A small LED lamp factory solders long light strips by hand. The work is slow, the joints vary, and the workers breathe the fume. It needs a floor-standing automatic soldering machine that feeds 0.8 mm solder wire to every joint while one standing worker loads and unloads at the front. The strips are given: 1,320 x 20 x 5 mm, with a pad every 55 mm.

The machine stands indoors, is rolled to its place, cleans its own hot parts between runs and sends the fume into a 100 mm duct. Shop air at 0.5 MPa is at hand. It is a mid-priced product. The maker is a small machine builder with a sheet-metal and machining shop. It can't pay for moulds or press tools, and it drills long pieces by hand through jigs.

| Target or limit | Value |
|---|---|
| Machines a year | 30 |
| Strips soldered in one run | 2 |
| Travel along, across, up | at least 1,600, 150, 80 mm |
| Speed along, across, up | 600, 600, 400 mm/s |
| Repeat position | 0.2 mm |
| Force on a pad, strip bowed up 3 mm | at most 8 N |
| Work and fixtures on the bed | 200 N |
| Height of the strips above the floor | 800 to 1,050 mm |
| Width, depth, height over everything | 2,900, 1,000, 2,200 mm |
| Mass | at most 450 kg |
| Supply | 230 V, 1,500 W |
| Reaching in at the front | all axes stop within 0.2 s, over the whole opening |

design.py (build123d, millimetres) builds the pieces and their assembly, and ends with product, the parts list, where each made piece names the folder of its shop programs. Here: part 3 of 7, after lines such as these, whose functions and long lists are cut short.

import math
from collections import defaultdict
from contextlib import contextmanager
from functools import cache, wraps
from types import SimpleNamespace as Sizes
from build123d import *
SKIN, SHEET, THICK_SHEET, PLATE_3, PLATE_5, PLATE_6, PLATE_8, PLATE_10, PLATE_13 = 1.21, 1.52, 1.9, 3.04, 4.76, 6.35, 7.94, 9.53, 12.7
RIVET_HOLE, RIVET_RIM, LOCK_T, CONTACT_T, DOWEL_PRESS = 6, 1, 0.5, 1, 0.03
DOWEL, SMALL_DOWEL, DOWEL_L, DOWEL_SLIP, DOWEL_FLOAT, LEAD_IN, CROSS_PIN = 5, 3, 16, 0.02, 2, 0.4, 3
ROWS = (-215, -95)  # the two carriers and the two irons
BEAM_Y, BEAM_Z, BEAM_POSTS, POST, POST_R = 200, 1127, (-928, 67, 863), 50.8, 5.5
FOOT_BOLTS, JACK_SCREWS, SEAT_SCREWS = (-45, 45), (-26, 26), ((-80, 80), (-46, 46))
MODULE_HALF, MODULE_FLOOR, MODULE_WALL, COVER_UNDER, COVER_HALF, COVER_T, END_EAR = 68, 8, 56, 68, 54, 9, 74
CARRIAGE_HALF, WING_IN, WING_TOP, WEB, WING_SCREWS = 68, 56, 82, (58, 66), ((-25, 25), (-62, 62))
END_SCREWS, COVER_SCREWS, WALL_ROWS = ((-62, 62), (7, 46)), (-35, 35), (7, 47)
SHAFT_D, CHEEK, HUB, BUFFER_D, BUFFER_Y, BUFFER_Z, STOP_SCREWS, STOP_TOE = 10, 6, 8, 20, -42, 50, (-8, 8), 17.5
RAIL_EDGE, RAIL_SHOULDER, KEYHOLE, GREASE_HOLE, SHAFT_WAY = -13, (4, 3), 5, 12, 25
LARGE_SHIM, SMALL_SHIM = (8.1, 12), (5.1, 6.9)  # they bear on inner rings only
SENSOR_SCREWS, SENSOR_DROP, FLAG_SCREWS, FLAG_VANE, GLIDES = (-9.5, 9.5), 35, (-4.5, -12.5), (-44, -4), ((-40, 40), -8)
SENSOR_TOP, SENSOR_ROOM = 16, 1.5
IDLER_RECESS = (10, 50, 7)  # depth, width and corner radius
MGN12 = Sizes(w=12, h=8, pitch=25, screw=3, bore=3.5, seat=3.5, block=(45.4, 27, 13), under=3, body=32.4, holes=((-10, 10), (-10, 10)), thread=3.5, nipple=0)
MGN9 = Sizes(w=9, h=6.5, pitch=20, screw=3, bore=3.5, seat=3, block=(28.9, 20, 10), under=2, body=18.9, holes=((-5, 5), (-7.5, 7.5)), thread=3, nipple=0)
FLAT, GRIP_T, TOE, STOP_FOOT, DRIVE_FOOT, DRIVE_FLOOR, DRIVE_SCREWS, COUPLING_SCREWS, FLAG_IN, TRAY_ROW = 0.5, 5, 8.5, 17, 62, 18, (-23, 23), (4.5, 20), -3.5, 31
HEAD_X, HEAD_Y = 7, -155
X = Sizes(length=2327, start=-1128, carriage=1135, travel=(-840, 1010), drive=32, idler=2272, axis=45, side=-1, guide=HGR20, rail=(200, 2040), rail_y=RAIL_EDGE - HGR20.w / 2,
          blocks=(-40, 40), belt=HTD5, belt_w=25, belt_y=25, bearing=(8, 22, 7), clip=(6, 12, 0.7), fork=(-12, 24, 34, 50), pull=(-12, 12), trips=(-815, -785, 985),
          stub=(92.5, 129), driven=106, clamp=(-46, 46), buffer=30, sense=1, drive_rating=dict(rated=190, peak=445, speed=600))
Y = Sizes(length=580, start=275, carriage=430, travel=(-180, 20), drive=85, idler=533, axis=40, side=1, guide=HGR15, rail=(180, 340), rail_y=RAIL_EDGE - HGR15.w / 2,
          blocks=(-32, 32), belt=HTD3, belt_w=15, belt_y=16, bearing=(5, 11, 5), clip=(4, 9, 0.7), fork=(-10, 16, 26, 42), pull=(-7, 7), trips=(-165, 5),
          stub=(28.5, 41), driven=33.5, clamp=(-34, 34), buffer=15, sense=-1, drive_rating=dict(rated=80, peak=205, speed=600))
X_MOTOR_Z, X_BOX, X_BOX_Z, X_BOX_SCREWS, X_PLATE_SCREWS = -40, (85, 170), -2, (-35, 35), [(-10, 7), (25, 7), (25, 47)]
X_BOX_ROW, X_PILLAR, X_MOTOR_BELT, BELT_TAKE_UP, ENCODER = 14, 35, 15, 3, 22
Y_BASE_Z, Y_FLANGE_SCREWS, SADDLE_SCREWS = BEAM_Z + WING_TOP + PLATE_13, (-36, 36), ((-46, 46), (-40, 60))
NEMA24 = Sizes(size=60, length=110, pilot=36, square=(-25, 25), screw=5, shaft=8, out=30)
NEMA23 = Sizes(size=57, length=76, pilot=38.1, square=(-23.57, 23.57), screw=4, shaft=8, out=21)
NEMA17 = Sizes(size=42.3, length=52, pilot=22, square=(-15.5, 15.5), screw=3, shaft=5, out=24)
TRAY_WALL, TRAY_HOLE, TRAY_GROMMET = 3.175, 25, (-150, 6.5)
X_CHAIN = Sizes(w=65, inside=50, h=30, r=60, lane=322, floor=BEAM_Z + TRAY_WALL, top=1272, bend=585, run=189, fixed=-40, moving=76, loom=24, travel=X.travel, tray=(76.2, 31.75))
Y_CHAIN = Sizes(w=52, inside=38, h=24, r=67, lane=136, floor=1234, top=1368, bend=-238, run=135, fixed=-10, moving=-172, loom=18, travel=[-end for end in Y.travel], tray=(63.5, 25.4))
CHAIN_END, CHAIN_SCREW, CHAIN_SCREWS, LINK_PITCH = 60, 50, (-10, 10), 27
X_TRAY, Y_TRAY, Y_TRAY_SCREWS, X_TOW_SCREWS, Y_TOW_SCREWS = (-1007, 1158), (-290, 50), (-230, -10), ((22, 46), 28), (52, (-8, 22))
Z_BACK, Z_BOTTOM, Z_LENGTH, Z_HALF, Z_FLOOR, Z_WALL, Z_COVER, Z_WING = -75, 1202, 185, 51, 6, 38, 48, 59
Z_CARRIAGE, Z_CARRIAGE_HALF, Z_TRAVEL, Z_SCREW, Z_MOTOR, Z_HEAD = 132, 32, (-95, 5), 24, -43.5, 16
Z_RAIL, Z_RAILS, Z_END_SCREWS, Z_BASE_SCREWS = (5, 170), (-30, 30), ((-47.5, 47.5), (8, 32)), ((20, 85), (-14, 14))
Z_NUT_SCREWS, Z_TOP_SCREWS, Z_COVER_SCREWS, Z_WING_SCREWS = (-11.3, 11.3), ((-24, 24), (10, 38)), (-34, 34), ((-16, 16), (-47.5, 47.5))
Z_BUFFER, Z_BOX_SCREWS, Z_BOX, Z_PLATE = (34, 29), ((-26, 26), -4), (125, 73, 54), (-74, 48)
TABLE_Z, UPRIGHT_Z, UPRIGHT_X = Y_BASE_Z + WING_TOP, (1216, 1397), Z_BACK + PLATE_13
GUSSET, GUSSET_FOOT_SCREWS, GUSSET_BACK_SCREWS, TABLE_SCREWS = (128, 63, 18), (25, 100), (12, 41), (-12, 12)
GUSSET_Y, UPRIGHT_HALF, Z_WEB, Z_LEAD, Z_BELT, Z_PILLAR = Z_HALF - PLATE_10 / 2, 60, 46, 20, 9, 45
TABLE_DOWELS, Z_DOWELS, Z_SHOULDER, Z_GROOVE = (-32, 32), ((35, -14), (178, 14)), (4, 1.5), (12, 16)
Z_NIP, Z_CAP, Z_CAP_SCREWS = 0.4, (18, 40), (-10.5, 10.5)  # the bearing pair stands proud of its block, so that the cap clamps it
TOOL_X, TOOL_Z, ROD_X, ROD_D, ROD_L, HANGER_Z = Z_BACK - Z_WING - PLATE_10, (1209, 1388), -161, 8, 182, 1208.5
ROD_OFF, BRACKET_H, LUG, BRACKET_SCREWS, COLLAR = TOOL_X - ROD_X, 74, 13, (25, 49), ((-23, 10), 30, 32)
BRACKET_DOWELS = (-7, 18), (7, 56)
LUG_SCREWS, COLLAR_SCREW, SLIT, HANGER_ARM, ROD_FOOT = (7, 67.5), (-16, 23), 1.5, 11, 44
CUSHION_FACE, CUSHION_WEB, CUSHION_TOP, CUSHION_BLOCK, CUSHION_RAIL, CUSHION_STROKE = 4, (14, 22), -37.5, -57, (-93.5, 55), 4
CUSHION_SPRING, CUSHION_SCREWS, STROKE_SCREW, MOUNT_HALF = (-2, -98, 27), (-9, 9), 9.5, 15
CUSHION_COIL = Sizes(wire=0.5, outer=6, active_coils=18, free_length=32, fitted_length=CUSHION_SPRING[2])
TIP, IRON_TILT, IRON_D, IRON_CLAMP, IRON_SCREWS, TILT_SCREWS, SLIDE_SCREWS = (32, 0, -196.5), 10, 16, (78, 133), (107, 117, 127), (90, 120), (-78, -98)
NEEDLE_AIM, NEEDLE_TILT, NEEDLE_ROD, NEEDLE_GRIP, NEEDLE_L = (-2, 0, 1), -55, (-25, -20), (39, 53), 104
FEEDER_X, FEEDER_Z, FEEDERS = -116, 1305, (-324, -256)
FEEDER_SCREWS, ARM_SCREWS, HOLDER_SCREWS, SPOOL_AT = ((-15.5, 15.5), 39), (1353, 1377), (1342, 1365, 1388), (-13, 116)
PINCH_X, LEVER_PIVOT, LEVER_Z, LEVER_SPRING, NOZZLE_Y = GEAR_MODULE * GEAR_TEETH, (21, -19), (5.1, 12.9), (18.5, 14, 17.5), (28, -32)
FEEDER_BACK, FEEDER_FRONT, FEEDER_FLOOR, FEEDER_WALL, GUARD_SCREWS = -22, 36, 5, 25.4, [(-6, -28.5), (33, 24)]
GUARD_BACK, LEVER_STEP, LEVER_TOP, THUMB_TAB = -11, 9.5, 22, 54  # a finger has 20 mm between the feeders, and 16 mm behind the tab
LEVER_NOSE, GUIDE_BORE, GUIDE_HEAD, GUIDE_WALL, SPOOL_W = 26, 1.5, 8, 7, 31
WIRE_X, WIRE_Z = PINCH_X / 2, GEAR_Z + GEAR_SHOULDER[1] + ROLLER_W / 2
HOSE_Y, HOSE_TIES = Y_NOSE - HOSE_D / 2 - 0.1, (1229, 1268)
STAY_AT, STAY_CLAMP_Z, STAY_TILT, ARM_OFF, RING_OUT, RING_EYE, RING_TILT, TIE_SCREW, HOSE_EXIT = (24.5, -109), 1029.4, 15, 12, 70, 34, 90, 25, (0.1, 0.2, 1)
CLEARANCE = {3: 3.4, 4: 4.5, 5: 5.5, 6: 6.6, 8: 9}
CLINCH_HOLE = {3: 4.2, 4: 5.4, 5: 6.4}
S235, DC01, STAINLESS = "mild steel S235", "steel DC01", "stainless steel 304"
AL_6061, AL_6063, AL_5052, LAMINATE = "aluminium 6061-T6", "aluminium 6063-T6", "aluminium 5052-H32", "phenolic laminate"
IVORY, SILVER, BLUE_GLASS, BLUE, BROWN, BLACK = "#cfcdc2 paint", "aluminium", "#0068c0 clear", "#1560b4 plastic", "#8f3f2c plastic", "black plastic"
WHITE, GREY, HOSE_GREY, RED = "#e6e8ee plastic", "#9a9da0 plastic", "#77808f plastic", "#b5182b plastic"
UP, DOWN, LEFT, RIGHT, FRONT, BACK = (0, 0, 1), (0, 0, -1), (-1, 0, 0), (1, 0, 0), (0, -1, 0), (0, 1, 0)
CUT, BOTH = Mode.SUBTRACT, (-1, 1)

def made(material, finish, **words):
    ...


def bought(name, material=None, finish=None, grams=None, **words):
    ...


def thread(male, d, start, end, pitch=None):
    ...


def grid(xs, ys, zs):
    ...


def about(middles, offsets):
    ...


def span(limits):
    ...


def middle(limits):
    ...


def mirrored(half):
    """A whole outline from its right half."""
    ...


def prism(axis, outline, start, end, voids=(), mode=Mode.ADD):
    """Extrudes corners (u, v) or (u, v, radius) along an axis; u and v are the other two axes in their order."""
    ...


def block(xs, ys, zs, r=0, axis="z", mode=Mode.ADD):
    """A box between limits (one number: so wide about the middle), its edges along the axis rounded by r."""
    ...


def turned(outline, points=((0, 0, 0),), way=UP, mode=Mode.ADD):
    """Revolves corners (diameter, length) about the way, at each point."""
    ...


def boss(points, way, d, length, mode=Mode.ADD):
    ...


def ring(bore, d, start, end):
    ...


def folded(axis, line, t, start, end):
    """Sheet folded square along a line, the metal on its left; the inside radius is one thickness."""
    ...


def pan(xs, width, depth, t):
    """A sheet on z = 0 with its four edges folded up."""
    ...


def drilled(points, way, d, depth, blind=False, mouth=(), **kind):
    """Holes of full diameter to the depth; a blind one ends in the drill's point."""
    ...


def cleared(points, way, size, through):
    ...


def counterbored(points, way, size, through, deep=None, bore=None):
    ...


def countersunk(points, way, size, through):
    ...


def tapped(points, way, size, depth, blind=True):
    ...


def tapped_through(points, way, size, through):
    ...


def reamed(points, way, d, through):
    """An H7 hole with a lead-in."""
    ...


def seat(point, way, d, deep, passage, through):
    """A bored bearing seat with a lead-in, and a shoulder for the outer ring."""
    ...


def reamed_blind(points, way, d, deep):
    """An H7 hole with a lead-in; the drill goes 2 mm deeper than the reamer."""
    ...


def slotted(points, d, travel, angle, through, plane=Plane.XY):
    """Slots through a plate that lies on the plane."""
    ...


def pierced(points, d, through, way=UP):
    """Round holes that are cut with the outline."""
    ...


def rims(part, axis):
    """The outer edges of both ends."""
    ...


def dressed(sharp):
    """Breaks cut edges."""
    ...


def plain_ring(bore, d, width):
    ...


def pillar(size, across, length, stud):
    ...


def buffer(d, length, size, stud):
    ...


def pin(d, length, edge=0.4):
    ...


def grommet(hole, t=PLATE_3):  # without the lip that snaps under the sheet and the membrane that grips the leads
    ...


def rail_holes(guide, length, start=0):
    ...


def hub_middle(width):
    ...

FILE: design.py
def clamp_screws(m, z, y=0):
    return grid(m.clamp, [y + side * (m.belt_w / 2 + 3.5) for side in BOTH], z)


def clamp_size(m):
    return span(m.clamp) + 18, m.belt_w + 19.6


def belt_grip(m):
    length, width = clamp_size(m)
    with BuildPart() as grip:
        block(length, width, (-GRIP_T, m.belt.back))
        block(length, m.belt_w + 0.4, (0, m.belt.back), mode=CUT)
        with Locations((0, 0, -0.17 * m.belt.groove)), GridLocations(m.belt.pitch, 0, (length - 4) // m.belt.pitch, 1):
            Cylinder(m.belt.groove / 2, m.belt_w + 0.4, rotation=(90, 0, 0), mode=CUT)
        cleared(clamp_screws(m, -GRIP_T), UP, 4, GRIP_T + m.belt.back)
    return grip.part


@bought("toothed belt clamping plate 5M, 25 mm", "aluminium", SILVER, 55)
def make_x_belt_grip():
    return belt_grip(X)


@bought("toothed belt clamping plate 3M, 15 mm", "aluminium", SILVER, 45)
def make_y_belt_grip():
    return belt_grip(Y)


@bought("flexible shaft coupling 22 x 25, bores 8 and 10", "aluminium", SILVER, 20)
def make_y_coupling():
    with BuildPart() as part:
        turned([(SHAFT_D, 0), (22, 0), (22, 9), (17, 9), (17, 16), (22, 16), (22, 25), (8, 25), (8, 13), (SHAFT_D, 13)])
        tapped_through([(11, 0, COUPLING_SCREWS[0])], LEFT, 4, 6.6)
        tapped_through([(11, 0, COUPLING_SCREWS[1])], LEFT, 4, 7.6)
    return part.part


@bought("rubber buffer 20 x 30 with M6 stud", "rubber", "black rubber", 18, threads=[thread(True, 6, (0, 0, 0), (0, 0, -10))])
def make_x_buffer():  # takes the 4 J of an overrun at full speed in 13 mm
    return buffer(BUFFER_D, X.buffer, 6, 10)


@bought("rubber buffer 20 x 15 with M6 stud", "rubber", "black rubber", 12, threads=[thread(True, 6, (0, 0, 0), (0, 0, -10))])
def make_module_buffer():
    return buffer(BUFFER_D, Y.buffer, 6, 10)


@bought("rubber buffer 10 x 5 with M3 stud", "rubber", "black rubber", 1, threads=[thread(True, 3, (0, 0, 0), (0, 0, -6))])
def make_z_lower_buffer():
    return buffer(10, Z_CARRIAGE - Z_CARRIAGE_HALF + Z_TRAVEL[0], 3, 6)


@bought("rubber buffer 10 x 16 with M3 stud", "rubber", "black rubber", 2, threads=[thread(True, 3, (0, 0, 0), (0, 0, -6))])
def make_z_upper_buffer():
    return buffer(10, Z_LENGTH - Z_CARRIAGE - Z_CARRIAGE_HALF - Z_TRAVEL[1], 3, 6)


@bought("slotted optical sensor, 5 mm gap, 24 V 15 mA", "PBT", BLACK, 8)
def make_slot_sensor():
    with BuildPart() as sensor:
        block(26, (0, 3), 10, 3, "y")
        block(13, (0, 19), (-5, SENSOR_TOP))
        block(13, (8.5, 13.5), (7, SENSOR_TOP), mode=CUT)
        cleared(grid(SENSOR_SCREWS, 3, 0), FRONT, 3, 3)
    return sensor.part


@made(STAINLESS, "stainless steel")
def make_sensor_flag():  # its vane keeps a limit sensor dark until the buffer is squeezed
    with BuildPart() as flag:
        folded("z", [(SKIN, -7.5), (SKIN, 11.6), (FLAG_VANE[0], 11.6)], SKIN, -17, -0.5)
        block(FLAG_VANE, (11.6 - SKIN, 11.6), (-26, -17))
        pierced(grid(0, FLAG_IN, FLAG_SCREWS), CLEARANCE[3], SKIN, RIGHT)
    return flag.part


# ---------------------------------------------------------------- X and Y belt modules

MODULE_WALLS = mirrored([(57, MODULE_FLOOR), (57, 12), (60, 15), (60, 38), (57, 41), (57, MODULE_WALL), (64, MODULE_WALL), (68, 52), (68, 39), (67, 39), (67, 37), (68, 37),
                         (68, 23), (66, 23), (66, 25), (63, 25), (63, 15), (66, 15), (66, 17), (68, 17), (68, 0)])
# The rail is pushed against a shoulder on the floor before it is screwed down
MODULE_SECTION = MODULE_WALLS[::-1] + [(RAIL_EDGE + across * RAIL_SHOULDER[0], MODULE_FLOOR + up * RAIL_SHOULDER[1]) for across, up in ((1, 0), (1, 1), (0, 1), (0, 0))]
COVER_TOP = COVER_UNDER + COVER_T
COVER_SECTION = mirrored([(COVER_HALF, COVER_UNDER), (COVER_HALF, COVER_TOP - 1.5), (COVER_HALF - 1.5, COVER_TOP)])
COVER_CELLS = [[(a, 69.5), (b, 69.5), (b, 75.5), (a, 75.5)] for a, b in ((-52, -40), (-37.5, -32.5), (-30, -1), (1, 30), (32.5, 37.5), (40, 52))]


def cheeks(m):
    """The outer faces of the drive block, from the belt's middle toward the motor."""
    return -m.belt_w / 2 - 3 - CHEEK, m.belt_w / 2 + 3 + HUB + CHEEK


def stop_faces(m):
    return [m.carriage + end + side * (CARRIAGE_HALF + m.buffer) for end, side in zip(m.travel, BOTH)]


def sensor_places(m):
    return [m.carriage + CARRIAGE_HALF + trip + FLAG_VANE[trip > 0] for trip in m.trips]


def block_top(m):
    return MODULE_FLOOR + m.guide.block[2]


def belt_line(m):
    return m.axis + m.belt.tip / 2


def rail_screws(m, z):
    return grid(rail_holes(m.guide, m.rail[1], m.rail[0]), m.rail_y, z)


def fork_lock(m, z):
    return m.idler + middle(m.fork[2:]), m.belt_y, z


def over_saddle(points):
    """Points of the saddle in the Y module's frame."""
    return [(Y.start - BEAM_Y - y, x, z) for x, y, z in points]

def module_base(m):
    prism("x", MODULE_SECTION, 0, m.length)
    tapped(grid(0, *END_SCREWS), RIGHT, 4, 11)
    tapped(grid(m.length, *END_SCREWS), LEFT, 4, 11)
    # The rail, clamped against its shoulder, is the jig for its own screws' holes, and stays with that beam
    tapped_through(rail_screws(m, MODULE_FLOOR), DOWN, m.guide.screw, MODULE_FLOOR)
    tapped_through(grid(about(m.drive, DRIVE_SCREWS), m.belt_y, 0), UP, 5, MODULE_FLOOR)
    tapped_through(grid([x + side * STOP_FOOT for x, side in zip(stop_faces(m), BOTH)], about(BUFFER_Y, STOP_SCREWS), 0), UP, 5, MODULE_FLOOR)
    tapped_through([fork_lock(m, 0)], UP, 4, MODULE_FLOOR)
    tapped(grid(about(sensor_places(m), SENSOR_SCREWS), MODULE_HALF, WING_TOP - SENSOR_DROP), FRONT, 3, 6.5)


@made(AL_6063, SILVER)
def make_x_beam():
    with BuildPart() as base:
        module_base(X)
        tapped_through(grid(about(about(-X.start, BEAM_POSTS), SEAT_SCREWS[0]), SEAT_SCREWS[1], 0), UP, 5, MODULE_FLOOR)
        tapped([(X.drive + x, -MODULE_HALF, z) for x, z in X_PLATE_SCREWS[:2]], BACK, 4, 10)
        tapped_through([(X.drive + x, -MODULE_HALF, z) for x, z in X_PLATE_SCREWS[2:]], BACK, 4, 11)
        drilled([(X.drive, -MODULE_HALF, WALL_ROWS[1])], BACK, SHAFT_WAY, 11)  # open at the top, so that the drive block comes in with its shaft
    return base.part


Y_DOWEL_SLOT, Y_DOWEL_HOLE = over_saddle(grid(0, WING_SCREWS[1], 0))


@made(AL_6063, SILVER)
def make_y_beam():
    with BuildPart() as base:
        module_base(Y)
        cleared(over_saddle(grid(*SADDLE_SCREWS, 0)), UP, 5, MODULE_FLOOR)
        # One dowel places the beam; the other, in a slot along it, only squares it
        reamed([Y_DOWEL_HOLE], UP, DOWEL + DOWEL_SLIP, MODULE_FLOOR)
        slotted([Y_DOWEL_SLOT], DOWEL + DOWEL_SLIP, DOWEL_FLOAT, 0, MODULE_FLOOR)
        chamfer(base.edges(Select.LAST).group_by(Axis.Z)[0], LEAD_IN)
        tapped(grid(about(Y.drive, Y_FLANGE_SCREWS), MODULE_HALF, WALL_ROWS[0]), FRONT, 4, 10)
        tapped_through(grid(about(Y.drive, Y_FLANGE_SCREWS), MODULE_HALF, WALL_ROWS[1]), FRONT, 4, 11)
        tapped_through(grid([Y.start - y for y in Y_TRAY_SCREWS], MODULE_HALF, TRAY_ROW), FRONT, 4, 8)
        drilled([(Y.drive, MODULE_HALF, Y.axis)], FRONT, 24, 11)
        for side in BOTH:
            tapped(grid(Y.length - TIE_SCREW, side * MODULE_HALF, about(-Y_BASE_Z, HOSE_TIES)), (0, -side, 0), 3, 6.5)
        reamed([(Y.start - STAY_AT[1], STAY_AT[0] - HEAD_X, 0)], UP, 6.03, MODULE_FLOOR)
        drilled(over_saddle(clamp_screws(X, 0, X.belt_y)), UP, KEYHOLE, MODULE_FLOOR)  # over the X belt's clamp
    return base.part


def module_cover(m, keyholes=()):
    with BuildPart() as cover:
        prism("x", COVER_SECTION, -PLATE_10, m.length + PLATE_10, COVER_CELLS)
        cleared(grid((-PLATE_10 / 2, m.length + PLATE_10 / 2), COVER_SCREWS, COVER_TOP), DOWN, 4, COVER_T)
        # The belt is clamped and tensioned, and the guide greased, with the cover on
        drilled([fork_lock(m, COVER_TOP), *[(m.carriage + x, y, z) for x, y, z in clamp_screws(m, COVER_TOP, m.belt_y)], *keyholes], DOWN, KEYHOLE, COVER_T)
        drilled([(m.carriage + middle(m.travel), m.rail_y, COVER_TOP)], DOWN, GREASE_HOLE, COVER_T)
    return cover.part


@made(AL_6063, SILVER)
def make_x_cover():
    return module_cover(X)


@made(AL_6063, SILVER)
def make_y_cover():
    return module_cover(Y, over_saddle(clamp_screws(X, COVER_TOP, X.belt_y)))


def end_plate(m, pull=False, tow=False):
    """Its outer face looks toward +x; it may take the tension screws or the chain's tow bracket."""
    with BuildPart() as plate:
        prism("x", mirrored([(MODULE_HALF, 0), (MODULE_HALF, 52), (61, 62, 8), (61, END_EAR), (55.2, END_EAR), (55.2, 65, 2.6), (49.8, 65, 2.6), (49.8, COVER_UNDER)]), 0, PLATE_10)
        counterbored(grid(PLATE_10, *END_SCREWS), LEFT, 4, PLATE_10)
        tapped(grid(PLATE_10 / 2, COVER_SCREWS, COVER_UNDER), DOWN, 4, 9)
        if pull:
            counterbored(grid(PLATE_10, about(m.belt_y, m.pull), m.axis), LEFT, 4, PLATE_10)
        if tow:
            tapped_through(grid(PLATE_10, [-y for y in X_TOW_SCREWS[0]], X_TOW_SCREWS[1]), LEFT, 4, PLATE_10)
    return plate.part


@made(AL_6061, SILVER)
def make_x_drive_end_plate():
    return end_plate(X)


@made(AL_6061, SILVER)
def make_x_idler_end_plate():
    return end_plate(X, pull=True)


@made(AL_6061, SILVER)
def make_y_drive_end_plate():
    return end_plate(Y, tow=True)


@made(AL_6061, SILVER)
def make_y_idler_end_plate():
    return end_plate(Y, pull=True)


def drive_block(m):
    y0, y1 = sorted(m.side * y for y in cheeks(m))
    with BuildPart() as part:
        block(DRIVE_FOOT, (y0, y1), (MODULE_FLOOR, DRIVE_FLOOR))  # its screws stand clear of the pulley
        block(36, (y0, y1), (DRIVE_FLOOR, m.axis + 16))
        block(36, (y0 + CHEEK, y1 - CHEEK), (DRIVE_FLOOR, m.axis + 16), mode=CUT)
        counterbored(grid(DRIVE_SCREWS, 0, DRIVE_FLOOR), DOWN, 5, DRIVE_FLOOR - MODULE_FLOOR)
        reamed([(0, y0, m.axis)], BACK, 21.99, y1 - y0)
    return part.part


@made(AL_6061, SILVER)
def make_x_drive_block():
    return drive_block(X)


@made(AL_6061, SILVER)
def make_y_drive_block():
    return drive_block(Y)


def shaft_outline(m):
    far, near = cheeks(m)[0] - 1.5, cheeks(m)[1] + 1.5
    stub, end = m.stub
    return [(0, far - 4), (SHAFT_D - 1, far - 4), (SHAFT_D, far - 3.5), (SHAFT_D, far - 1.1), (8, far - 1.1), (8, far), (SHAFT_D, far), (SHAFT_D, near),
            (12.7, near), (12.7, stub), (SHAFT_D, stub), (SHAFT_D, end - 0.5), (SHAFT_D - 1, end), (0, end)]


def hub_seats(m):
    return hub_middle(m.belt_w), m.driven


def shaft_flats(m):
    return [(z - 4, z + 4) for z in hub_seats(m)]


@made("steel C45", "blackened steel")
def make_x_drive_shaft():
    with BuildPart() as shaft:
        turned(shaft_outline(X))
        drilled(grid(SHAFT_D / 2, 0, hub_seats(X)), LEFT, CROSS_PIN, SHAFT_D)
    return shaft.part


@made("steel C45", "blackened steel")
def make_y_drive_shaft():
    with BuildPart() as shaft:
        turned(shaft_outline(Y))
        for flat in shaft_flats(Y):
            block((SHAFT_D / 2 - FLAT, SHAFT_D), SHAFT_D, flat, mode=CUT)
    return shaft.part


def fork_half(m):
    return m.belt_w / 2 + 3 + CHEEK


def tension_fork(m):
    tip, root, back, toe = m.fork
    with BuildPart() as fork:
        block((tip, back), 2 * fork_half(m), (MODULE_FLOOR, m.axis + 9))
        block((back, toe), 2 * fork_half(m), (MODULE_FLOOR, MODULE_FLOOR + TOE))
        block((tip - 7, root), 2 * (fork_half(m) - CHEEK), (0, m.axis + 9), 7, mode=CUT)
        slotted([(middle((back, toe)), 0)], 5, 5, 0, MODULE_FLOOR + TOE)
        reamed([(0, -fork_half(m), m.axis)], BACK, m.bearing[0] + 0.02, 2 * fork_half(m))
        tapped_through(grid(back, m.pull, m.axis), LEFT, 4, back - root + 2.5)
    return fork.part


@made(AL_6061, SILVER)
def make_x_tension_fork():
    return tension_fork(X)


@made(AL_6061, SILVER)
def make_y_tension_fork():
    return tension_fork(Y)


def axle_outline(m):
    d, groove, inner = m.bearing[0], m.clip[0], fork_half(m) + 0.1
    half = [(d, inner), (groove, inner), (groove, inner + 0.8), (d, inner + 0.8), (d, inner + 2.4), (d - 0.8, inner + 2.8), (0, inner + 2.8)]
    return [(d, -z) for d, z in reversed(half)] + half


def idler_axle(m):
    with BuildPart() as axle:
        turned(axle_outline(m))
    return axle.part


@made("steel C45", "blackened steel")
def make_x_idler_axle():
    return idler_axle(X)


@made("steel C45", "blackened steel")
def make_y_idler_axle():
    return idler_axle(Y)


def spacer_length(m):
    return m.belt_w + 4 - 2 * m.bearing[2]


# A sleeve between an idler's inner rings leads the axle's pressing force to the fork's cheek, past the balls
@bought("ground bearing spacer 8 x 12 x 15", "steel", "steel", 7.2)
def make_x_idler_spacer():
    return plain_ring(*LARGE_SHIM, spacer_length(X))


@bought("ground bearing spacer 5 x 7 x 9", "steel", "steel", 1.2)
def make_y_idler_spacer():
    return plain_ring(*SMALL_SHIM, spacer_length(Y))


def block_screws(m):
    """Where the heads of the 25 mm screws into the guide blocks bear."""
    return grid(about(m.blocks, m.guide.holes[0]), about(m.rail_y, m.guide.holes[1]), block_top(m) + 25 - m.guide.screw)


def sensor_rebate(half, side, wing_top):  # the wing passes the sensors on the base's wall
    block(2 * half, (side - SENSOR_ROOM, side), (0, wing_top - SENSOR_DROP + SENSOR_TOP + SENSOR_ROOM), mode=CUT)


def carriage(m, glides=(), recess=()):
    top, floor = WEB[1], belt_line(m) - GRIP_T
    with BuildPart() as part:
        prism("x", mirrored([(52, block_top(m)), (52, WEB[0]), (MODULE_HALF, WEB[0]), (MODULE_HALF, WING_TOP), (WING_IN, WING_TOP), (WING_IN, top)]), -CARRIAGE_HALF, CARRIAGE_HALF)
        block(2 * CARRIAGE_HALF, about(m.belt_y, (-m.belt_w / 2 - 10, m.belt_w / 2 + 10)), (floor, top), mode=CUT)
        sensor_rebate(CARRIAGE_HALF, MODULE_HALF, WING_TOP)
        if recess:  # idler and fork run into it while the buffer is squeezed
            deep, wide, corner = recess
            block(about(CARRIAGE_HALF, (-deep, deep)), about(m.belt_y, (-wide / 2, wide / 2)), (0, top), corner, mode=CUT)
        counterbored([(x, y, top) for x, y, _ in block_screws(m)], DOWN, m.guide.screw, top - block_top(m), top - block_screws(m)[0][2])
        tapped(grid(*WING_SCREWS, WING_TOP), DOWN, 5, 14)
        reamed(grid(0, WING_SCREWS[1], WING_TOP), DOWN, DOWEL + DOWEL_SLIP, WING_TOP - WEB[0])
        tapped(grid(CARRIAGE_HALF, MODULE_HALF + FLAG_IN, about(WING_TOP, FLAG_SCREWS)), LEFT, 3, 6.5)
        tapped_through(clamp_screws(m, floor, m.belt_y), DOWN, 4, floor - block_top(m))
        if glides:
            drilled(grid(*glides, top), DOWN, 6, 9, blind=True)
    return part.part


@made(AL_6061, SILVER)
def make_x_carriage():
    return carriage(X, GLIDES)


@made(AL_6061, SILVER)
def make_y_carriage():
    return carriage(Y, recess=IDLER_RECESS)


GLIDE_OUTLINE = [(0, -7), (5.2, -7), (6.1, -6), (6.1, 0), (12, 0), (12, 1.2), (9, 1.9), (0, 1.9)]


@made("acetal (POM)", WHITE)
def make_cover_glide():  # lifts the long cover where it sags, and is shut in by it
    with BuildPart() as glide:
        turned(GLIDE_OUTLINE)
    return glide.part


def belt_cap(m, holes):
    with BuildPart() as cap:
        block(*clamp_size(m), (0, PLATE_5), 2)
        holes(clamp_screws(m, PLATE_5), DOWN, 4, PLATE_5)
    return cap.part


@made(AL_6061, SILVER)
def make_x_belt_cap():
    return belt_cap(X, countersunk)


@made(AL_6061, SILVER)
def make_y_belt_cap():
    return belt_cap(Y, cleared)


@made(AL_6061, SILVER)
def make_stop_block():  # stands beside the rail's line, clear of the grease nipples
    with BuildPart() as stop:
        block((0, 10), 28, (MODULE_FLOOR, BUFFER_Z + BUFFER_D / 2))
        block((10, 44), 28, (MODULE_FLOOR, MODULE_FLOOR + STOP_TOE))
        cleared(grid(STOP_FOOT, STOP_SCREWS, MODULE_FLOOR + STOP_TOE), DOWN, 5, STOP_TOE)
        tapped_through([(0, 0, BUFFER_Z)], RIGHT, 6, 10)
    return stop.part


@made(AL_6061, SILVER)
def make_x_motor_plate():
    with BuildPart() as plate:
        block(X_BOX[0], about(X_BOX_Z, (-X_BOX[1] / 2, X_BOX[1] / 2)), (0, PLATE_8), 3)
        slotted([(0, X_MOTOR_Z)], NEMA24.pilot + 0.2, BELT_TAKE_UP, 90, PLATE_8)
        slotted(grid(NEMA24.square, about(X_MOTOR_Z, NEMA24.square), 0), CLEARANCE[5], BELT_TAKE_UP, 90, PLATE_8)
        seat((0, X.axis, 0), UP, 21.99, 6, 19, PLATE_8)  # takes the motor belt's pull, and centres the plate on the shaft
        counterbored([(x, y, PLATE_8) for x, y in X_PLATE_SCREWS], DOWN, 4, PLATE_8)
        tapped_through(grid(X_BOX_SCREWS, X_BOX_ROW, PLATE_8), DOWN, 3, PLATE_8)
    return plate.part


@made(STAINLESS, "stainless steel")
def make_x_belt_box():
    with BuildPart() as box:
        pan((-X_BOX[0] / 2, X_BOX[0] / 2), X_BOX[1], X_PILLAR + SKIN - 0.3, SKIN)
        pierced(grid(X_BOX_SCREWS, X_BOX_ROW - X_BOX_Z, 0), CLEARANCE[3], SKIN)
    return box.part


@bought("hexagon pillar M3 x 35, male and female", "brass", "brass", 7, threads=[thread(True, 3, (0, 0, 0), (0, 0, -6))])
def make_x_box_pillar():
    return pillar(3, 5.5, X_PILLAR, 6)


@made(AL_6061, SILVER)
def make_saddle():
    with BuildPart() as saddle:
        block(2 * CARRIAGE_HALF, 2 * MODULE_HALF + 4, (0, PLATE_13), 2)
        block(70, 80, (0, PLATE_13), 10, mode=CUT)
        counterbored(grid(*WING_SCREWS, PLATE_13), DOWN, 5, PLATE_13)
        tapped_through(grid(*SADDLE_SCREWS, PLATE_13), DOWN, 5, PLATE_13)
        reamed(grid(0, WING_SCREWS[1], PLATE_13), DOWN, DOWEL - DOWEL_PRESS, PLATE_13)  # two dowels square the Y beam to the carriage
        drilled(clamp_screws(X, PLATE_13, X.belt_y), DOWN, KEYHOLE, PLATE_13)  # a key reaches the belt's clamp
    return saddle.part


@made(AL_6061, SILVER)
def make_y_motor_flange():
    with BuildPart() as flange:
        block(86, (1 - Y.axis, 30), (0, PLATE_13), 3)
        reamed([(0, 0, 0)], UP, NEMA23.pilot + 0.1, PLATE_13)
        counterbored(grid(NEMA23.square, NEMA23.square, PLATE_13), DOWN, 4, PLATE_13, 6)
        counterbored(grid(Y_FLANGE_SCREWS, about(-Y.axis, WALL_ROWS), 0), UP, 4, PLATE_13)
    return flange.part


# ---------------------------------------------------------------- Cable chains

def chain_end(c):
    with BuildPart() as end:
        block((-40, 0), c.w, (0, c.h))
        block((-CHAIN_END, -40), c.w, (0, 3))
        block((-40, 0), c.inside, (3, c.h - 2), mode=CUT)
        block((-28, -14), c.inside, (3, c.h), mode=CUT)
        for side in BOTH:
            boss([(-14, side * c.w / 2, c.h / 2)], (0, -side, 0), c.h / 2, 1, CUT)
        countersunk(grid(-CHAIN_SCREW, CHAIN_SCREWS, 3), DOWN, 4, 3)
    return end.part


def chain_bend(c, links=7):
    def rim(radius, count, first):
        return [(radius * math.sin(a), -radius * math.cos(a)) for a in (math.pi * (k + first) / links for k in range(count))]

    def band(outer, inner):
        return [(-c.run, -c.r - outer), *rim(c.r + outer, links + 1, 0), *rim(c.r + inner, links + 1, 0)[::-1], (-c.run, -c.r - inner)]

    lying = [(-x, -c.r) for x in range(LINK_PITCH // 2, c.run, LINK_PITCH)]
    with BuildPart() as bend:
        prism("y", band(c.h / 2, -c.h / 2), -c.w / 2, c.w / 2)
        prism("y", band(c.h / 2 - 1.2, 1.2 - c.h / 2), -c.inside / 2, c.inside / 2, mode=CUT)
        for k in range(1, links):
            with Locations(Rot(0, 90 - 180 * k / links, 0) * Pos(c.r, 0)):
                Box(2 * c.h, c.inside, 10, mode=CUT)
        with Locations([(x, 0, z) for x, z in lying]):
            Box(10, c.inside, 2 * c.h, mode=CUT)
        for side in BOTH:
            boss([(x, side * c.w / 2, z) for x, z in rim(c.r - 2, links, 0.5) + lying], (0, -side, 0), c.h / 2, 1, CUT)
    return bend.part


@bought("cable chain 25 x 50, R60: end link with bracket and strain-relief comb", "PA6", BLACK, 60)
def make_x_chain_end():
    return chain_end(X_CHAIN)


@bought("cable chain 25 x 50, R60: 49 links", "PA6", BLACK, 1300)
def make_x_chain_bend():
    return chain_bend(X_CHAIN)


@bought("cable chain 18 x 38, R67: end link with bracket and strain-relief comb", "PA6", BLACK, 35)
def make_y_chain_end():
    return chain_end(Y_CHAIN)


@bought("cable chain 18 x 38, R67: 19 links", "PA6", BLACK, 300)
def make_y_chain_bend():
    return chain_bend(Y_CHAIN)


def tray_section(c):
    half, high = c.tray[0] / 2, c.tray[1] - TRAY_WALL
    return mirrored([(half, -TRAY_WALL), (half, high), (half - TRAY_WALL, high), (half - TRAY_WALL, 0)])


def chain_tray(c, limits, fixings, end, grommet=None, free_ends=False):
    with BuildPart() as tray:
        prism("x", tray_section(c), *limits)
        if free_ends:
            dressed(rims(tray, Axis.X))
        countersunk(grid(fixings, 0, 0), DOWN, 4, TRAY_WALL)
        drilled(grid(end, CHAIN_SCREWS, 0), DOWN, CLINCH_HOLE[4], TRAY_WALL)
        if grommet:
            drilled([(*grommet, 0)], DOWN, TRAY_HOLE, TRAY_WALL)
    return tray.part


@made(AL_6063, SILVER)
def make_x_chain_tray():
    return chain_tray(X_CHAIN, X_TRAY, BEAM_POSTS, X_CHAIN.fixed - CHAIN_SCREW, TRAY_GROMMET)


@bought("push-in membrane cable grommet for a 25 mm hole", "rubber", "black rubber", 3)
def make_tray_grommet():
    return grommet(TRAY_HOLE, TRAY_WALL)


@made(AL_6063, "black paint")
def make_y_chain_tray():
    return chain_tray(Y_CHAIN, Y_TRAY, Y_TRAY_SCREWS, Y_CHAIN.fixed + CHAIN_SCREW, free_ends=True)


@made(DC01, "black paint")
def make_y_chain_shelf():
    lane, top = Y_CHAIN.lane - HEAD_X - MODULE_HALF, Y_CHAIN.floor - Y_BASE_Z - TRAY_WALL
    with BuildPart() as shelf:
        folded("y", [(0, TRAY_ROW + 6), (0, top - THICK_SHEET), (lane + Y_CHAIN.w / 2, top - THICK_SHEET)], THICK_SHEET, Y_TRAY[0] + 25, Y_TRAY[1] - 25)
        pierced(grid(0, Y_TRAY_SCREWS, TRAY_ROW), 5, THICK_SHEET, RIGHT)
        pierced(grid(lane, Y_TRAY_SCREWS, top), CLINCH_HOLE[4], THICK_SHEET, DOWN)
    return shelf.part


@made(DC01, "black paint")
def make_x_tow_bracket():
    top, lane = X_CHAIN.top - Y_BASE_Z, X_CHAIN.lane - Y.start - PLATE_10
    end = X_CHAIN.moving - HEAD_X
    with BuildPart() as bracket:
        folded("x", [(lane + X_CHAIN.w / 2, top), (0, top), (0, X_TOW_SCREWS[1] - 8)], THICK_SHEET, end - CHAIN_END, end)
        pierced(grid(X_TOW_SCREWS[0], 0, X_TOW_SCREWS[1]), 5, THICK_SHEET, BACK)
        pierced(grid(end - CHAIN_SCREW, about(lane, CHAIN_SCREWS), top), CLINCH_HOLE[4], THICK_SHEET, DOWN)
    return bracket.part


@made(DC01, "black paint")
def make_y_tow_bracket():
    top, lane, end = Y_CHAIN.top - TABLE_Z - PLATE_10, Y_CHAIN.lane - HEAD_X, Y_CHAIN.moving - HEAD_Y
    with BuildPart() as bracket:
        folded("y", [(Y_TOW_SCREWS[0] - 8, 0), (88, 0), (88, top - THICK_SHEET), (lane + Y_CHAIN.w / 2, top - THICK_SHEET)], THICK_SHEET, end, end + CHAIN_SCREW + 8)
        pierced(grid(*Y_TOW_SCREWS, 0), 5, THICK_SHEET)
        pierced(grid(about(lane, CHAIN_SCREWS), end + CHAIN_SCREW, top), CLINCH_HOLE[4], THICK_SHEET, DOWN)
    return bracket.part


# ---------------------------------------------------------------- Head bracket and Z module

@made(AL_6061, SILVER)
def make_y_table():
    left = UPRIGHT_X - HEAD_X
    with BuildPart() as table:
        block((left, MODULE_HALF + 2), 2 * Z_HALF + 6, (0, PLATE_10))
        counterbored(grid(*WING_SCREWS[::-1], PLATE_10), DOWN, 5, PLATE_10)
        counterbored(grid(about(left, GUSSET_FOOT_SCREWS), (-GUSSET_Y, GUSSET_Y), 0), UP, 4, PLATE_10)
        tapped_through(grid(*Y_TOW_SCREWS, PLATE_10), DOWN, 4, PLATE_10)
        tapped(grid(left, TABLE_SCREWS, PLATE_10 / 2), RIGHT, 4, 10)
        reamed(grid(WING_SCREWS[1], 0, PLATE_10), DOWN, DOWEL - DOWEL_PRESS, PLATE_10)
        reamed_blind(grid(left, TABLE_DOWELS, PLATE_10 / 2), RIGHT, SMALL_DOWEL + DOWEL_SLIP, 7)
        drilled([(y, x, z) for x, y, z in clamp_screws(Y, PLATE_10, Y.belt_y)], DOWN, KEYHOLE, PLATE_10)  # a key reaches the belt's clamp
    return table.part


@made(AL_6061, SILVER)
def make_gusset():
    length, high, low = GUSSET
    with BuildPart() as gusset:
        prism("y", [(0, 0), (length, 0), (length, low), (12, high), (0, high)], -PLATE_10 / 2, PLATE_10 / 2)
        tapped(grid(GUSSET_FOOT_SCREWS, 0, 0), UP, 4, 9)
        tapped(grid(0, 0, GUSSET_BACK_SCREWS), RIGHT, 4, 10)
    return gusset.part


def upright_screws(x):
    return grid(x, TABLE_SCREWS, PLATE_10 / 2) + grid(x, (-GUSSET_Y, GUSSET_Y), about(PLATE_10, GUSSET_BACK_SCREWS))


def upright_dowels(x):
    return [(x, y, Z_BOTTOM - TABLE_Z + up) for up, y in Z_DOWELS]


@made(AL_6061, SILVER)
def make_head_upright():
    with BuildPart() as plate:
        block((0, PLATE_13), 2 * UPRIGHT_HALF, about(-TABLE_Z, UPRIGHT_Z))
        counterbored(upright_screws(0), RIGHT, 4, PLATE_13)
        tapped_through(grid(0, Z_BASE_SCREWS[1], about(Z_BOTTOM - TABLE_Z, Z_BASE_SCREWS[0])), RIGHT, 4, PLATE_13)
        reamed(grid(0, TABLE_DOWELS, PLATE_10 / 2), RIGHT, SMALL_DOWEL - DOWEL_PRESS, PLATE_13)
        reamed(upright_dowels(0), RIGHT, DOWEL - DOWEL_PRESS, PLATE_13)
        tapped(grid(PLATE_13 / 2, -UPRIGHT_HALF, about(-TABLE_Z, HOLDER_SCREWS)), BACK, 4, 9)
    return plate.part


Z_RAIL_EDGE, Z_SENSOR = Z_RAILS[1] - MGN12.w / 2, Z_CARRIAGE + Z_CARRIAGE_HALF + FLAG_VANE[1]
Z_SECTION = mirrored([(Z_HALF, 0), (Z_HALF, Z_GROOVE[0]), (Z_HALF - 1, Z_GROOVE[0]), (Z_HALF - 1, Z_GROOVE[1]), (Z_HALF, Z_GROOVE[1]), (Z_HALF, Z_WALL), (44, Z_WALL), (44, Z_FLOOR)])


@made(AL_6061, SILVER)
def make_z_base():
    with BuildPart() as base:
        prism("x", Z_SECTION, 0, Z_LENGTH)
        block((0, Z_LENGTH), (Z_RAIL_EDGE - Z_SHOULDER[0], Z_RAIL_EDGE), (Z_FLOOR, Z_FLOOR + Z_SHOULDER[1]))  # the master rail lies against it
        reamed([(x, y, Z_FLOOR) for x, y in Z_DOWELS], DOWN, DOWEL + DOWEL_SLIP, Z_FLOOR)
        tapped(grid(0, *Z_END_SCREWS), RIGHT, 3, 9)
        tapped(grid(Z_LENGTH, *Z_END_SCREWS), LEFT, 3, 9)
        tapped_through(grid(rail_holes(MGN12, Z_RAIL[1], Z_RAIL[0]), Z_RAILS, 0), UP, 3, Z_FLOOR)
        countersunk(grid(*Z_BASE_SCREWS, Z_FLOOR), DOWN, 4, Z_FLOOR)
        tapped_through(grid(about(Z_SENSOR, SENSOR_SCREWS), Z_HALF, Z_WING - SENSOR_DROP), FRONT, 3, 7)
    return base.part


@made(AL_6061, SILVER)
def make_z_foot_plate():
    with BuildPart() as plate:
        block((-PLATE_8, 0), 2 * Z_HALF + 2, (0, Z_COVER))
        seat((0, 0, Z_SCREW), LEFT, 18.99, 6, 15, PLATE_8)
        counterbored(grid(-PLATE_8, *Z_END_SCREWS), RIGHT, 3, PLATE_8)
        tapped_through([(0, *Z_BUFFER)], LEFT, 3, PLATE_8)
        tapped(grid(-PLATE_8 / 2, Z_COVER_SCREWS, Z_COVER), DOWN, 3, 6.5)
    return plate.part


@made(AL_6061, SILVER)
def make_z_bearing_block():
    with BuildPart() as part:
        block((0, Z_HEAD), 2 * Z_HALF + 2, (0, Z_COVER))
        seat((Z_HEAD, 0, Z_SCREW), LEFT, 21.99, 14 - Z_NIP, Z_CAP[0], Z_HEAD)
        tapped(grid(Z_HEAD, Z_CAP_SCREWS, about(Z_SCREW, Z_CAP_SCREWS)), LEFT, 3, 8)
        counterbored(grid(Z_HEAD, *Z_END_SCREWS), LEFT, 3, Z_HEAD)
        tapped_through(grid(Z_HEAD, *Z_TOP_SCREWS), LEFT, 4, Z_HEAD)
        tapped([(0, *Z_BUFFER)], RIGHT, 3, 7.5)
        tapped(grid(Z_HEAD / 2, Z_COVER_SCREWS, Z_COVER), DOWN, 3, 6.5)
    return part.part


@made(STAINLESS, "stainless steel")
def make_z_bearing_cap():  # bears on the outer rings only
    with BuildPart() as cap:
        ring(*Z_CAP, 0, PLATE_3)
        pierced(grid(Z_CAP_SCREWS, Z_CAP_SCREWS, 0), CLEARANCE[3], PLATE_3)
    return cap.part


@made(AL_6061, SILVER)
def make_z_motor_plate():
    with BuildPart() as plate:
        block((0, PLATE_8), Z_BOX[1] - 3, Z_PLATE, 2, "x")
        slotted([(0, Z_MOTOR)], NEMA23.pilot + 0.2, BELT_TAKE_UP, 90, PLATE_8, Plane.YZ)
        slotted(grid(NEMA23.square, about(Z_MOTOR, NEMA23.square), 0), CLEARANCE[4], BELT_TAKE_UP, 90, PLATE_8, Plane.YZ)
        pierced([(0, 0, Z_SCREW)], Z_CAP[1] + 1, PLATE_8, RIGHT)
        cleared(grid(0, *Z_TOP_SCREWS), RIGHT, 4, PLATE_8)
        tapped_through(grid(0, *Z_BOX_SCREWS), RIGHT, 3, PLATE_8)
    return plate.part


@made(STAINLESS, "stainless steel")
def make_z_belt_box():
    with BuildPart() as box:
        pan(about(middle(Z_PLATE), (-Z_BOX[0] / 2, Z_BOX[0] / 2)), *Z_BOX[1:], SKIN)
        pierced(grid(Z_BOX_SCREWS[1], Z_BOX_SCREWS[0], 0), CLEARANCE[3], SKIN)
    return box.part


@bought("hexagon pillar M3 x 45, male and female", "brass", "brass", 9, threads=[thread(True, 3, (0, 0, 0), (0, 0, -6))])
def make_z_box_pillar():
    return pillar(3, 5.5, Z_PILLAR, 6)


@made(AL_5052, SILVER)
def make_z_cover():
    with BuildPart() as cover:
        block((-PLATE_8 - 1, Z_LENGTH + Z_HEAD - 1), 84, (0, PLATE_3), 1.5)
        pierced(grid((-PLATE_8 / 2, Z_LENGTH + Z_HEAD / 2), Z_COVER_SCREWS, 0), CLEARANCE[3], PLATE_3)
    return cover.part


BALL_SCREW = "ball screw 12 x 20 with flanged nut and machined ends"
Z_TOP = Z_LENGTH + Z_HEAD
Z_THRUST = Z_TOP + Z_NIP


@bought(BALL_SCREW, "steel", "steel", 175, threads=[thread(True, 8, (0, 0, Z_THRUST), (0, 0, Z_TOP + 7), 1)])
def make_ball_screw_spindle():
    with BuildPart() as spindle:
        turned([(0, -7), (5, -7), (6, -6.5), (6, 0.5), (12, 0.5), (12, Z_THRUST - 14), (8, Z_THRUST - 14), (8, Z_TOP + 7), (6, Z_TOP + 7), (6, Z_TOP + 29.5), (5, Z_TOP + 30), (0, Z_TOP + 30)])
        block((3 - FLAT, 6), 6, (Z_TOP + 9, Z_TOP + 30), mode=CUT)
    return spindle.part


@bought(BALL_SCREW, "steel", "steel", 150)
def make_ball_nut():
    with BuildPart() as nut:
        turned([(12.1, -34), (24, -34), (24, 0), (40, 0), (40, 6.5), (12.1, 6.5)])
        for side in BOTH:
            block((side * 15.5, side * 21), 42, (0, 7), mode=CUT)
        cleared(grid(Z_NUT_SCREWS, Z_NUT_SCREWS, 0), UP, 4, 6.5)
    return nut.part


@made(AL_6061, SILVER)
def make_z_carriage():
    under, half = Z_FLOOR + MGN12.block[2], Z_CARRIAGE_HALF
    with BuildPart() as part:
        prism("x", mirrored([(16, 8), (16, under), (43, under), (43, 40), (Z_HALF, 40), (Z_HALF, Z_WING), (44, Z_WING), (44, Z_WEB)]), -half, half)
        sensor_rebate(half, Z_HALF, Z_WING)
        reamed([(half, 0, Z_SCREW)], LEFT, 24.1, 2 * half)
        tapped(grid(half, Z_NUT_SCREWS, about(Z_SCREW, Z_NUT_SCREWS)), LEFT, 4, 11)
        cleared(grid(MGN12.holes[0], about(Z_RAILS, MGN12.holes[1]), Z_WEB), DOWN, 3, Z_WEB - under)
        tapped(grid(*Z_WING_SCREWS, Z_WING), DOWN, 4, 9)
        reamed_blind(grid(0, Z_WING_SCREWS[1], Z_WING), DOWN, SMALL_DOWEL + DOWEL_SLIP, 8)
        tapped(grid(half, Z_HALF + FLAG_IN, about(Z_WING, FLAG_SCREWS)), LEFT, 3, 6.5)
    return part.part


def wing_dowels(x):
    return grid(x, Z_WING_SCREWS[1], Z_BOTTOM + Z_CARRIAGE - HANGER_Z)


def bracket_dowels(x):
    return [(x, row - HEAD_Y + y, z) for row in ROWS for y, z in BRACKET_DOWELS]


@made(AL_6061, SILVER)
def make_tool_plate():
    with BuildPart() as plate:
        prism("x", mirrored([(74, TOOL_Z[0] - HANGER_Z, 2), (74, 112, 8), (58, 134, 10), (58, TOOL_Z[1] - HANGER_Z, 4)]), 0, PLATE_10)
        block((0, PLATE_10), 64, (22, 158), 12, "x", CUT)
        counterbored(grid(0, Z_WING_SCREWS[1], about(Z_BOTTOM + Z_CARRIAGE - HANGER_Z, Z_WING_SCREWS[0])), RIGHT, 4, PLATE_10)
        tapped_through(grid(0, about(-HEAD_Y, ROWS), BRACKET_SCREWS), RIGHT, 4, PLATE_10)
        reamed(wing_dowels(0) + bracket_dowels(0), RIGHT, SMALL_DOWEL - DOWEL_PRESS, PLATE_10)
    return plate.part

# ---------------------------------------------------------------- Iron mounts

@made(AL_6061, SILVER)
def make_swivel_bracket():
    with BuildPart() as bracket:
        block((-10, ROD_OFF), 24, (0.5, BRACKET_H))
        block((-10, ROD_OFF - 8), 24, (LUG, BRACKET_H - LUG), mode=CUT)
        reamed([(0, 0, BRACKET_H)], DOWN, ROD_D + 0.03, BRACKET_H - 0.5)
        counterbored(grid(ROD_OFF - 8, 0, BRACKET_SCREWS), RIGHT, 4, 8)
        reamed([(ROD_OFF, y, z) for y, z in BRACKET_DOWELS], LEFT, SMALL_DOWEL + DOWEL_SLIP, 8)
        tapped_through(grid(-10, 0, LUG_SCREWS), RIGHT, 4, 7)
    return bracket.part


@bought("hardened and ground shaft 8 g6 x 182", "steel", "steel", 71)
def make_swivel_rod():
    return pin(ROD_D - 0.01, ROD_L)


@made(AL_6061, SILVER)
def make_height_clamp():
    xs, width, height = COLLAR
    with BuildPart() as clamp:
        block(xs, width, (0, height))
        block((xs[0], 0), SLIT, (0, height), mode=CUT)
        reamed([(0, 0, height)], DOWN, ROD_D, height)
        counterbored([(COLLAR_SCREW[0], -width / 2, COLLAR_SCREW[1])], BACK, 4, (width - SLIT) / 2)
        tapped_through([(COLLAR_SCREW[0], width / 2, COLLAR_SCREW[1])], FRONT, 4, (width - SLIT) / 2)
    return clamp.part


@made(AL_6061, SILVER)
def make_iron_hanger():
    with BuildPart() as hanger:
        prism("y", [(-23, 0), (-23, -77), (CUSHION_FACE, -77), (CUSHION_FACE, CUSHION_TOP), (-13, CUSHION_TOP), (-13, -HANGER_ARM), (14, -HANGER_ARM), (14, 0)], -MOUNT_HALF, MOUNT_HALF)
        reamed([(0, 0, 0)], DOWN, ROD_D - DOWEL_PRESS, HANGER_ARM)
        tapped_through([(0, MOUNT_HALF, -HANGER_ARM / 2)], FRONT, 4, MOUNT_HALF - ROD_D / 2 + 0.6)
        tapped_through([(STROKE_SCREW, 0, 0)], DOWN, 4, HANGER_ARM)
        counterbored(grid(-23, MGN9.holes[1], about(CUSHION_BLOCK, MGN9.holes[0])), RIGHT, 3, 23 + CUSHION_FACE, 4.6)
        drilled([(CUSHION_SPRING[0], 0, -77)], UP, 6.6, sum(CUSHION_SPRING[1:]) + 77, flat=True)
    return hanger.part


@made(AL_6061, SILVER)
def make_cushion_slide():
    inner, outer = CUSHION_WEB
    with BuildPart() as slide:
        prism("y", [(inner, CUSHION_TOP), (inner, -94), (-8, -94), (-8, -106), (outer, -106), (outer, CUSHION_TOP)], -MOUNT_HALF, MOUNT_HALF)
        tapped_through(grid(inner, 0, rail_holes(MGN9, CUSHION_RAIL[1], CUSHION_RAIL[0])), RIGHT, 3, outer - inner)
        tapped(grid(middle(CUSHION_WEB), CUSHION_SCREWS, CUSHION_TOP), DOWN, 3, 7)
        tapped(grid(middle(CUSHION_WEB), MOUNT_HALF, SLIDE_SCREWS), FRONT, 3, 7)
        tapped_through([(CUSHION_SPRING[0], 0, -106)], UP, 8, 12)
    return slide.part


@made(AL_6061, SILVER)
def make_cushion_stop():
    with BuildPart() as stop:
        block((-3, CUSHION_WEB[1]), 2 * MOUNT_HALF, (0, PLATE_5), 1)
        cleared(grid(middle(CUSHION_WEB), CUSHION_SCREWS, PLATE_5), DOWN, 3, PLATE_5)
    return stop.part


@made(STAINLESS, "stainless steel")
def make_cushion_spring():
    return plain_ring(CUSHION_COIL.outer - 2 * CUSHION_COIL.wire, CUSHION_COIL.outer, CUSHION_COIL.fitted_length)


def on_iron(x, z):
    """A point of the leaning iron's frame, as x and z from the rod."""
    tilt = math.radians(IRON_TILT)
    return TIP[0] + x * math.cos(tilt) + z * math.sin(tilt), TIP[2] + z * math.cos(tilt) - x * math.sin(tilt)


@made(AL_6061, SILVER)
def make_tilt_plate():
    pivot = on_iron(0, TILT_SCREWS[0])
    with BuildPart() as plate:
        prism("z", [(13, -104, 2), (40, -116, 4), (60, -116, 4), (68, -69, 4), (13, -69, 2)], -PLATE_5, 0)
        with BuildSketch():
            SlotArc(CenterArc(pivot, span(TILT_SCREWS), 90 - IRON_TILT - 15, 30, mode=Mode.PRIVATE), 5)
        extrude(amount=-PLATE_5, mode=CUT)
        cleared([(*pivot, 0)], DOWN, 4, PLATE_5)
        cleared(grid(middle(CUSHION_WEB), SLIDE_SCREWS, 0), DOWN, 3, PLATE_5)
    return plate.part


@made(AL_6061, SILVER)
def make_iron_clamp():
    with BuildPart() as clamp:
        prism("z", mirrored([(5, -13), (11, -7), (11, MOUNT_HALF)]), *IRON_CLAMP)
        reamed([(0, 0, IRON_CLAMP[1])], DOWN, IRON_D + 0.1, span(IRON_CLAMP))
        tapped_through(grid(0, -13, IRON_SCREWS), BACK, 4, 5.5)
        tapped_through(grid(0, MOUNT_HALF, TILT_SCREWS), FRONT, 4, 7.5)
    return clamp.part


IRON = "induction soldering iron 48 V 150 W with temperature sensor and five-pin plug"


@bought(IRON, "aluminium", "#9c1a2a paint", 45)
def make_iron_barrel():
    with BuildPart() as barrel:
        turned([(11, 69), (IRON_D - 1, 69), (IRON_D, 69.5), (IRON_D, 153), (13, 157), (7, 157), (6, 168), (5, 168), (5, 150), (11, 150), (11, 85), (13, 85), (13, 80), (11, 80)])
    return barrel.part


@bought(IRON, "stainless steel", "stainless steel", 30)
def make_iron_heater():
    with BuildPart() as heater:
        turned([(6, 20), (11, 20), (11, 50), (12.5, 50), (12.5, 55), (11, 55), (11, 80), (13, 80), (13, 85), (7, 85), (7, 50), (0, 50), (0, 42), (6, 42)])
    return heater.part


@bought(IRON, "stainless steel", "#6b5f4c paint", 15)
def make_iron_sleeve():
    with BuildPart() as sleeve:
        turned([(6, 16), (11, 16), (15, 20), (15, 56), (13, 58), (11, 58), (11, 55), (12.5, 55), (12.5, 50), (11, 50), (11, 20), (9, 20), (9, 18), (6, 18)])
    return sleeve.part


@bought(IRON, "copper", "blackened steel", 10)
def make_iron_tip():
    with BuildPart() as tip:
        turned([(0, 0), (2, 0), (9, 9), (9, 16), (6, 16), (6, 18), (9, 18), (9, 20), (6, 20), (6, 42), (0, 42)])
    return tip.part


@made(AL_6061, SILVER)
def make_needle_arm():
    x, y = NEEDLE_ROD
    with BuildPart() as arm:
        prism("z", [(12, 13, 6), (-12, 13, 6), (x - 7, y + 6, 4), (x - 7, y - 8, 3), (x + 8, y - 8, 3), (12, -10, 6)], -PLATE_8, 0)
        reamed([(0, 0, 0)], DOWN, IRON_D + 0.1, PLATE_8)
        reamed([(x, y, 0)], DOWN, 6.02, PLATE_8)
        tapped_through([(0, 13, -PLATE_8 / 2)], FRONT, 3, 5.5)
        tapped_through([(x, y - 8, -PLATE_8 / 2)], BACK, 3, 5.5)
    return arm.part


@bought("ground stainless shaft 6 x 70", "stainless steel", "stainless steel", 15)
def make_needle_rod():
    return pin(6, 70)


def on_needle(along, across):
    """A point of the needle's frame, as x and z in the iron's."""
    tilt = math.radians(NEEDLE_TILT)
    return NEEDLE_AIM[0] + along * math.sin(tilt) + across * math.cos(tilt), NEEDLE_AIM[2] + along * math.cos(tilt) - across * math.sin(tilt)


@made(AL_6061, SILVER)
def make_needle_clamp():
    (x, y), (near, far), tilt = NEEDLE_ROD, NEEDLE_GRIP, math.radians(NEEDLE_TILT)
    (mouth_x, mouth_z), (grip_x, grip_z) = on_needle(far, 0), on_needle(middle(NEEDLE_GRIP), 0)
    with BuildPart() as clamp:
        prism("y", [on_needle(far, -6), on_needle(near, -6), on_needle(near, 26), (x + 6, ROD_FOOT + 10), (x - 4.6, ROD_FOOT + 10)], y - 8, 7)
        drilled([(x, y, ROD_FOOT + 10)], DOWN, 6.1, 10, blind=True)
        drilled([(mouth_x, 0, mouth_z)], (-math.sin(tilt), 0, -math.cos(tilt)), 4.1, far - near)
        tapped_through([(x, y - 8, ROD_FOOT + 5)], BACK, 3, 5.5)
        tapped_through([(grip_x, 7, grip_z)], FRONT, 3, 5.8)
    return clamp.part


@bought("solder wire guide tube 4 mm with needle and 3 mm push-in port, for 0.8 mm wire", "stainless steel", "stainless steel", 6)
def make_wire_needle():
    with BuildPart() as needle:
        turned([(1, 4), (1.6, 4), (1.6, 30), (4, 34), (4, NEEDLE_L - 12), (5.5, NEEDLE_L - 12), (5.5, NEEDLE_L), (1, NEEDLE_L)])
    return needle.part


# ---------------------------------------------------------------- Wire feeders

HOLDER_Y = HEAD_Y - UPRIGHT_HALF - PLATE_10


@made(AL_6061, SILVER)
def make_feeder_holder():
    left = FEEDER_X + PLATE_8 - Z_BACK
    with BuildPart() as holder:
        block((left, PLATE_13), (0, PLATE_10), (1333 - FEEDER_Z, UPRIGHT_Z[1] - FEEDER_Z), 1.5, "y")
        counterbored(grid(PLATE_13 / 2, 0, about(-FEEDER_Z, HOLDER_SCREWS)), BACK, 4, PLATE_10)
        tapped(grid(left, PLATE_10 / 2, about(-FEEDER_Z, ARM_SCREWS)), RIGHT, 4, 10)
    return holder.part


@made(AL_6061, SILVER)
def make_feeder_arm():
    feeders = [HOLDER_Y - y for y in FEEDERS]
    with BuildPart() as arm:
        prism("z", [(-10.5, 28, 2), (feeders[0] + 32, 28, 2), (feeders[0] + 32, 52, 4), (feeders[0], 128, 8), (-10.5, 128, 4)], -PLATE_8, 0)
        block((24, feeders[0] - 8), (56, 98), (-PLATE_8, 0), 10, mode=CUT)
        tapped_through(grid(about(feeders, FEEDER_SCREWS[0]), FEEDER_SCREWS[1], 0), DOWN, 4, PLATE_8)
        counterbored(grid(-PLATE_10 / 2, about(-FEEDER_Z, ARM_SCREWS), 0), DOWN, 4, PLATE_8)
        reamed(grid(about(SPOOL_AT[0], feeders), SPOOL_AT[1], 0), DOWN, 8 - DOWEL_PRESS, PLATE_8)
    return arm.part


@made(AL_6061, SILVER)
def make_feeder_body():
    top, bottom = NOZZLE_Y
    with BuildPart() as body:
        block((FEEDER_BACK, FEEDER_FRONT), (bottom, 45), (0, FEEDER_FLOOR))
        prism("z", [(GUARD_BACK, bottom), (FEEDER_FRONT, bottom), (FEEDER_FRONT, top), (FEEDER_FRONT - 6, top), (FEEDER_FRONT - 6, bottom + GUIDE_WALL, 3.5),
                    (GUARD_BACK, bottom + GUIDE_WALL)], FEEDER_FLOOR, FEEDER_WALL)
        block((WIRE_X - 5, WIRE_X + 5), (top - GUIDE_WALL, top), (FEEDER_FLOOR, FEEDER_WALL))
        reamed([(0, 0, FEEDER_FLOOR)], DOWN, NEMA17.pilot + 0.1, FEEDER_FLOOR)
        countersunk(grid(NEMA17.square, NEMA17.square, FEEDER_FLOOR), DOWN, 3, FEEDER_FLOOR)
        cleared(grid(*FEEDER_SCREWS, FEEDER_FLOOR), DOWN, 4, FEEDER_FLOOR)
        tapped_through([(*LEVER_PIVOT, FEEDER_FLOOR)], DOWN, 3, FEEDER_FLOOR)
        tapped_through([(WIRE_X, top, WIRE_Z)], FRONT, 5, GUIDE_WALL)
        tapped_through([(WIRE_X, bottom, WIRE_Z)], BACK, 5, GUIDE_WALL)
        tapped_through([(FEEDER_FRONT, *LEVER_SPRING[1:])], LEFT, 5, 6)
        tapped([(x, y, FEEDER_WALL) for x, y in GUARD_SCREWS], DOWN, 3, 6.5)
    return body.part


@made(STAINLESS, "stainless steel")
def make_feeder_guard():
    with BuildPart() as guard:
        block((GUARD_BACK, FEEDER_FRONT + 1), (NOZZLE_Y[1] - 1, NOZZLE_Y[0]), (0, SKIN), 2)
        pierced(GUARD_SCREWS, CLEARANCE[3], SKIN)
    return guard.part
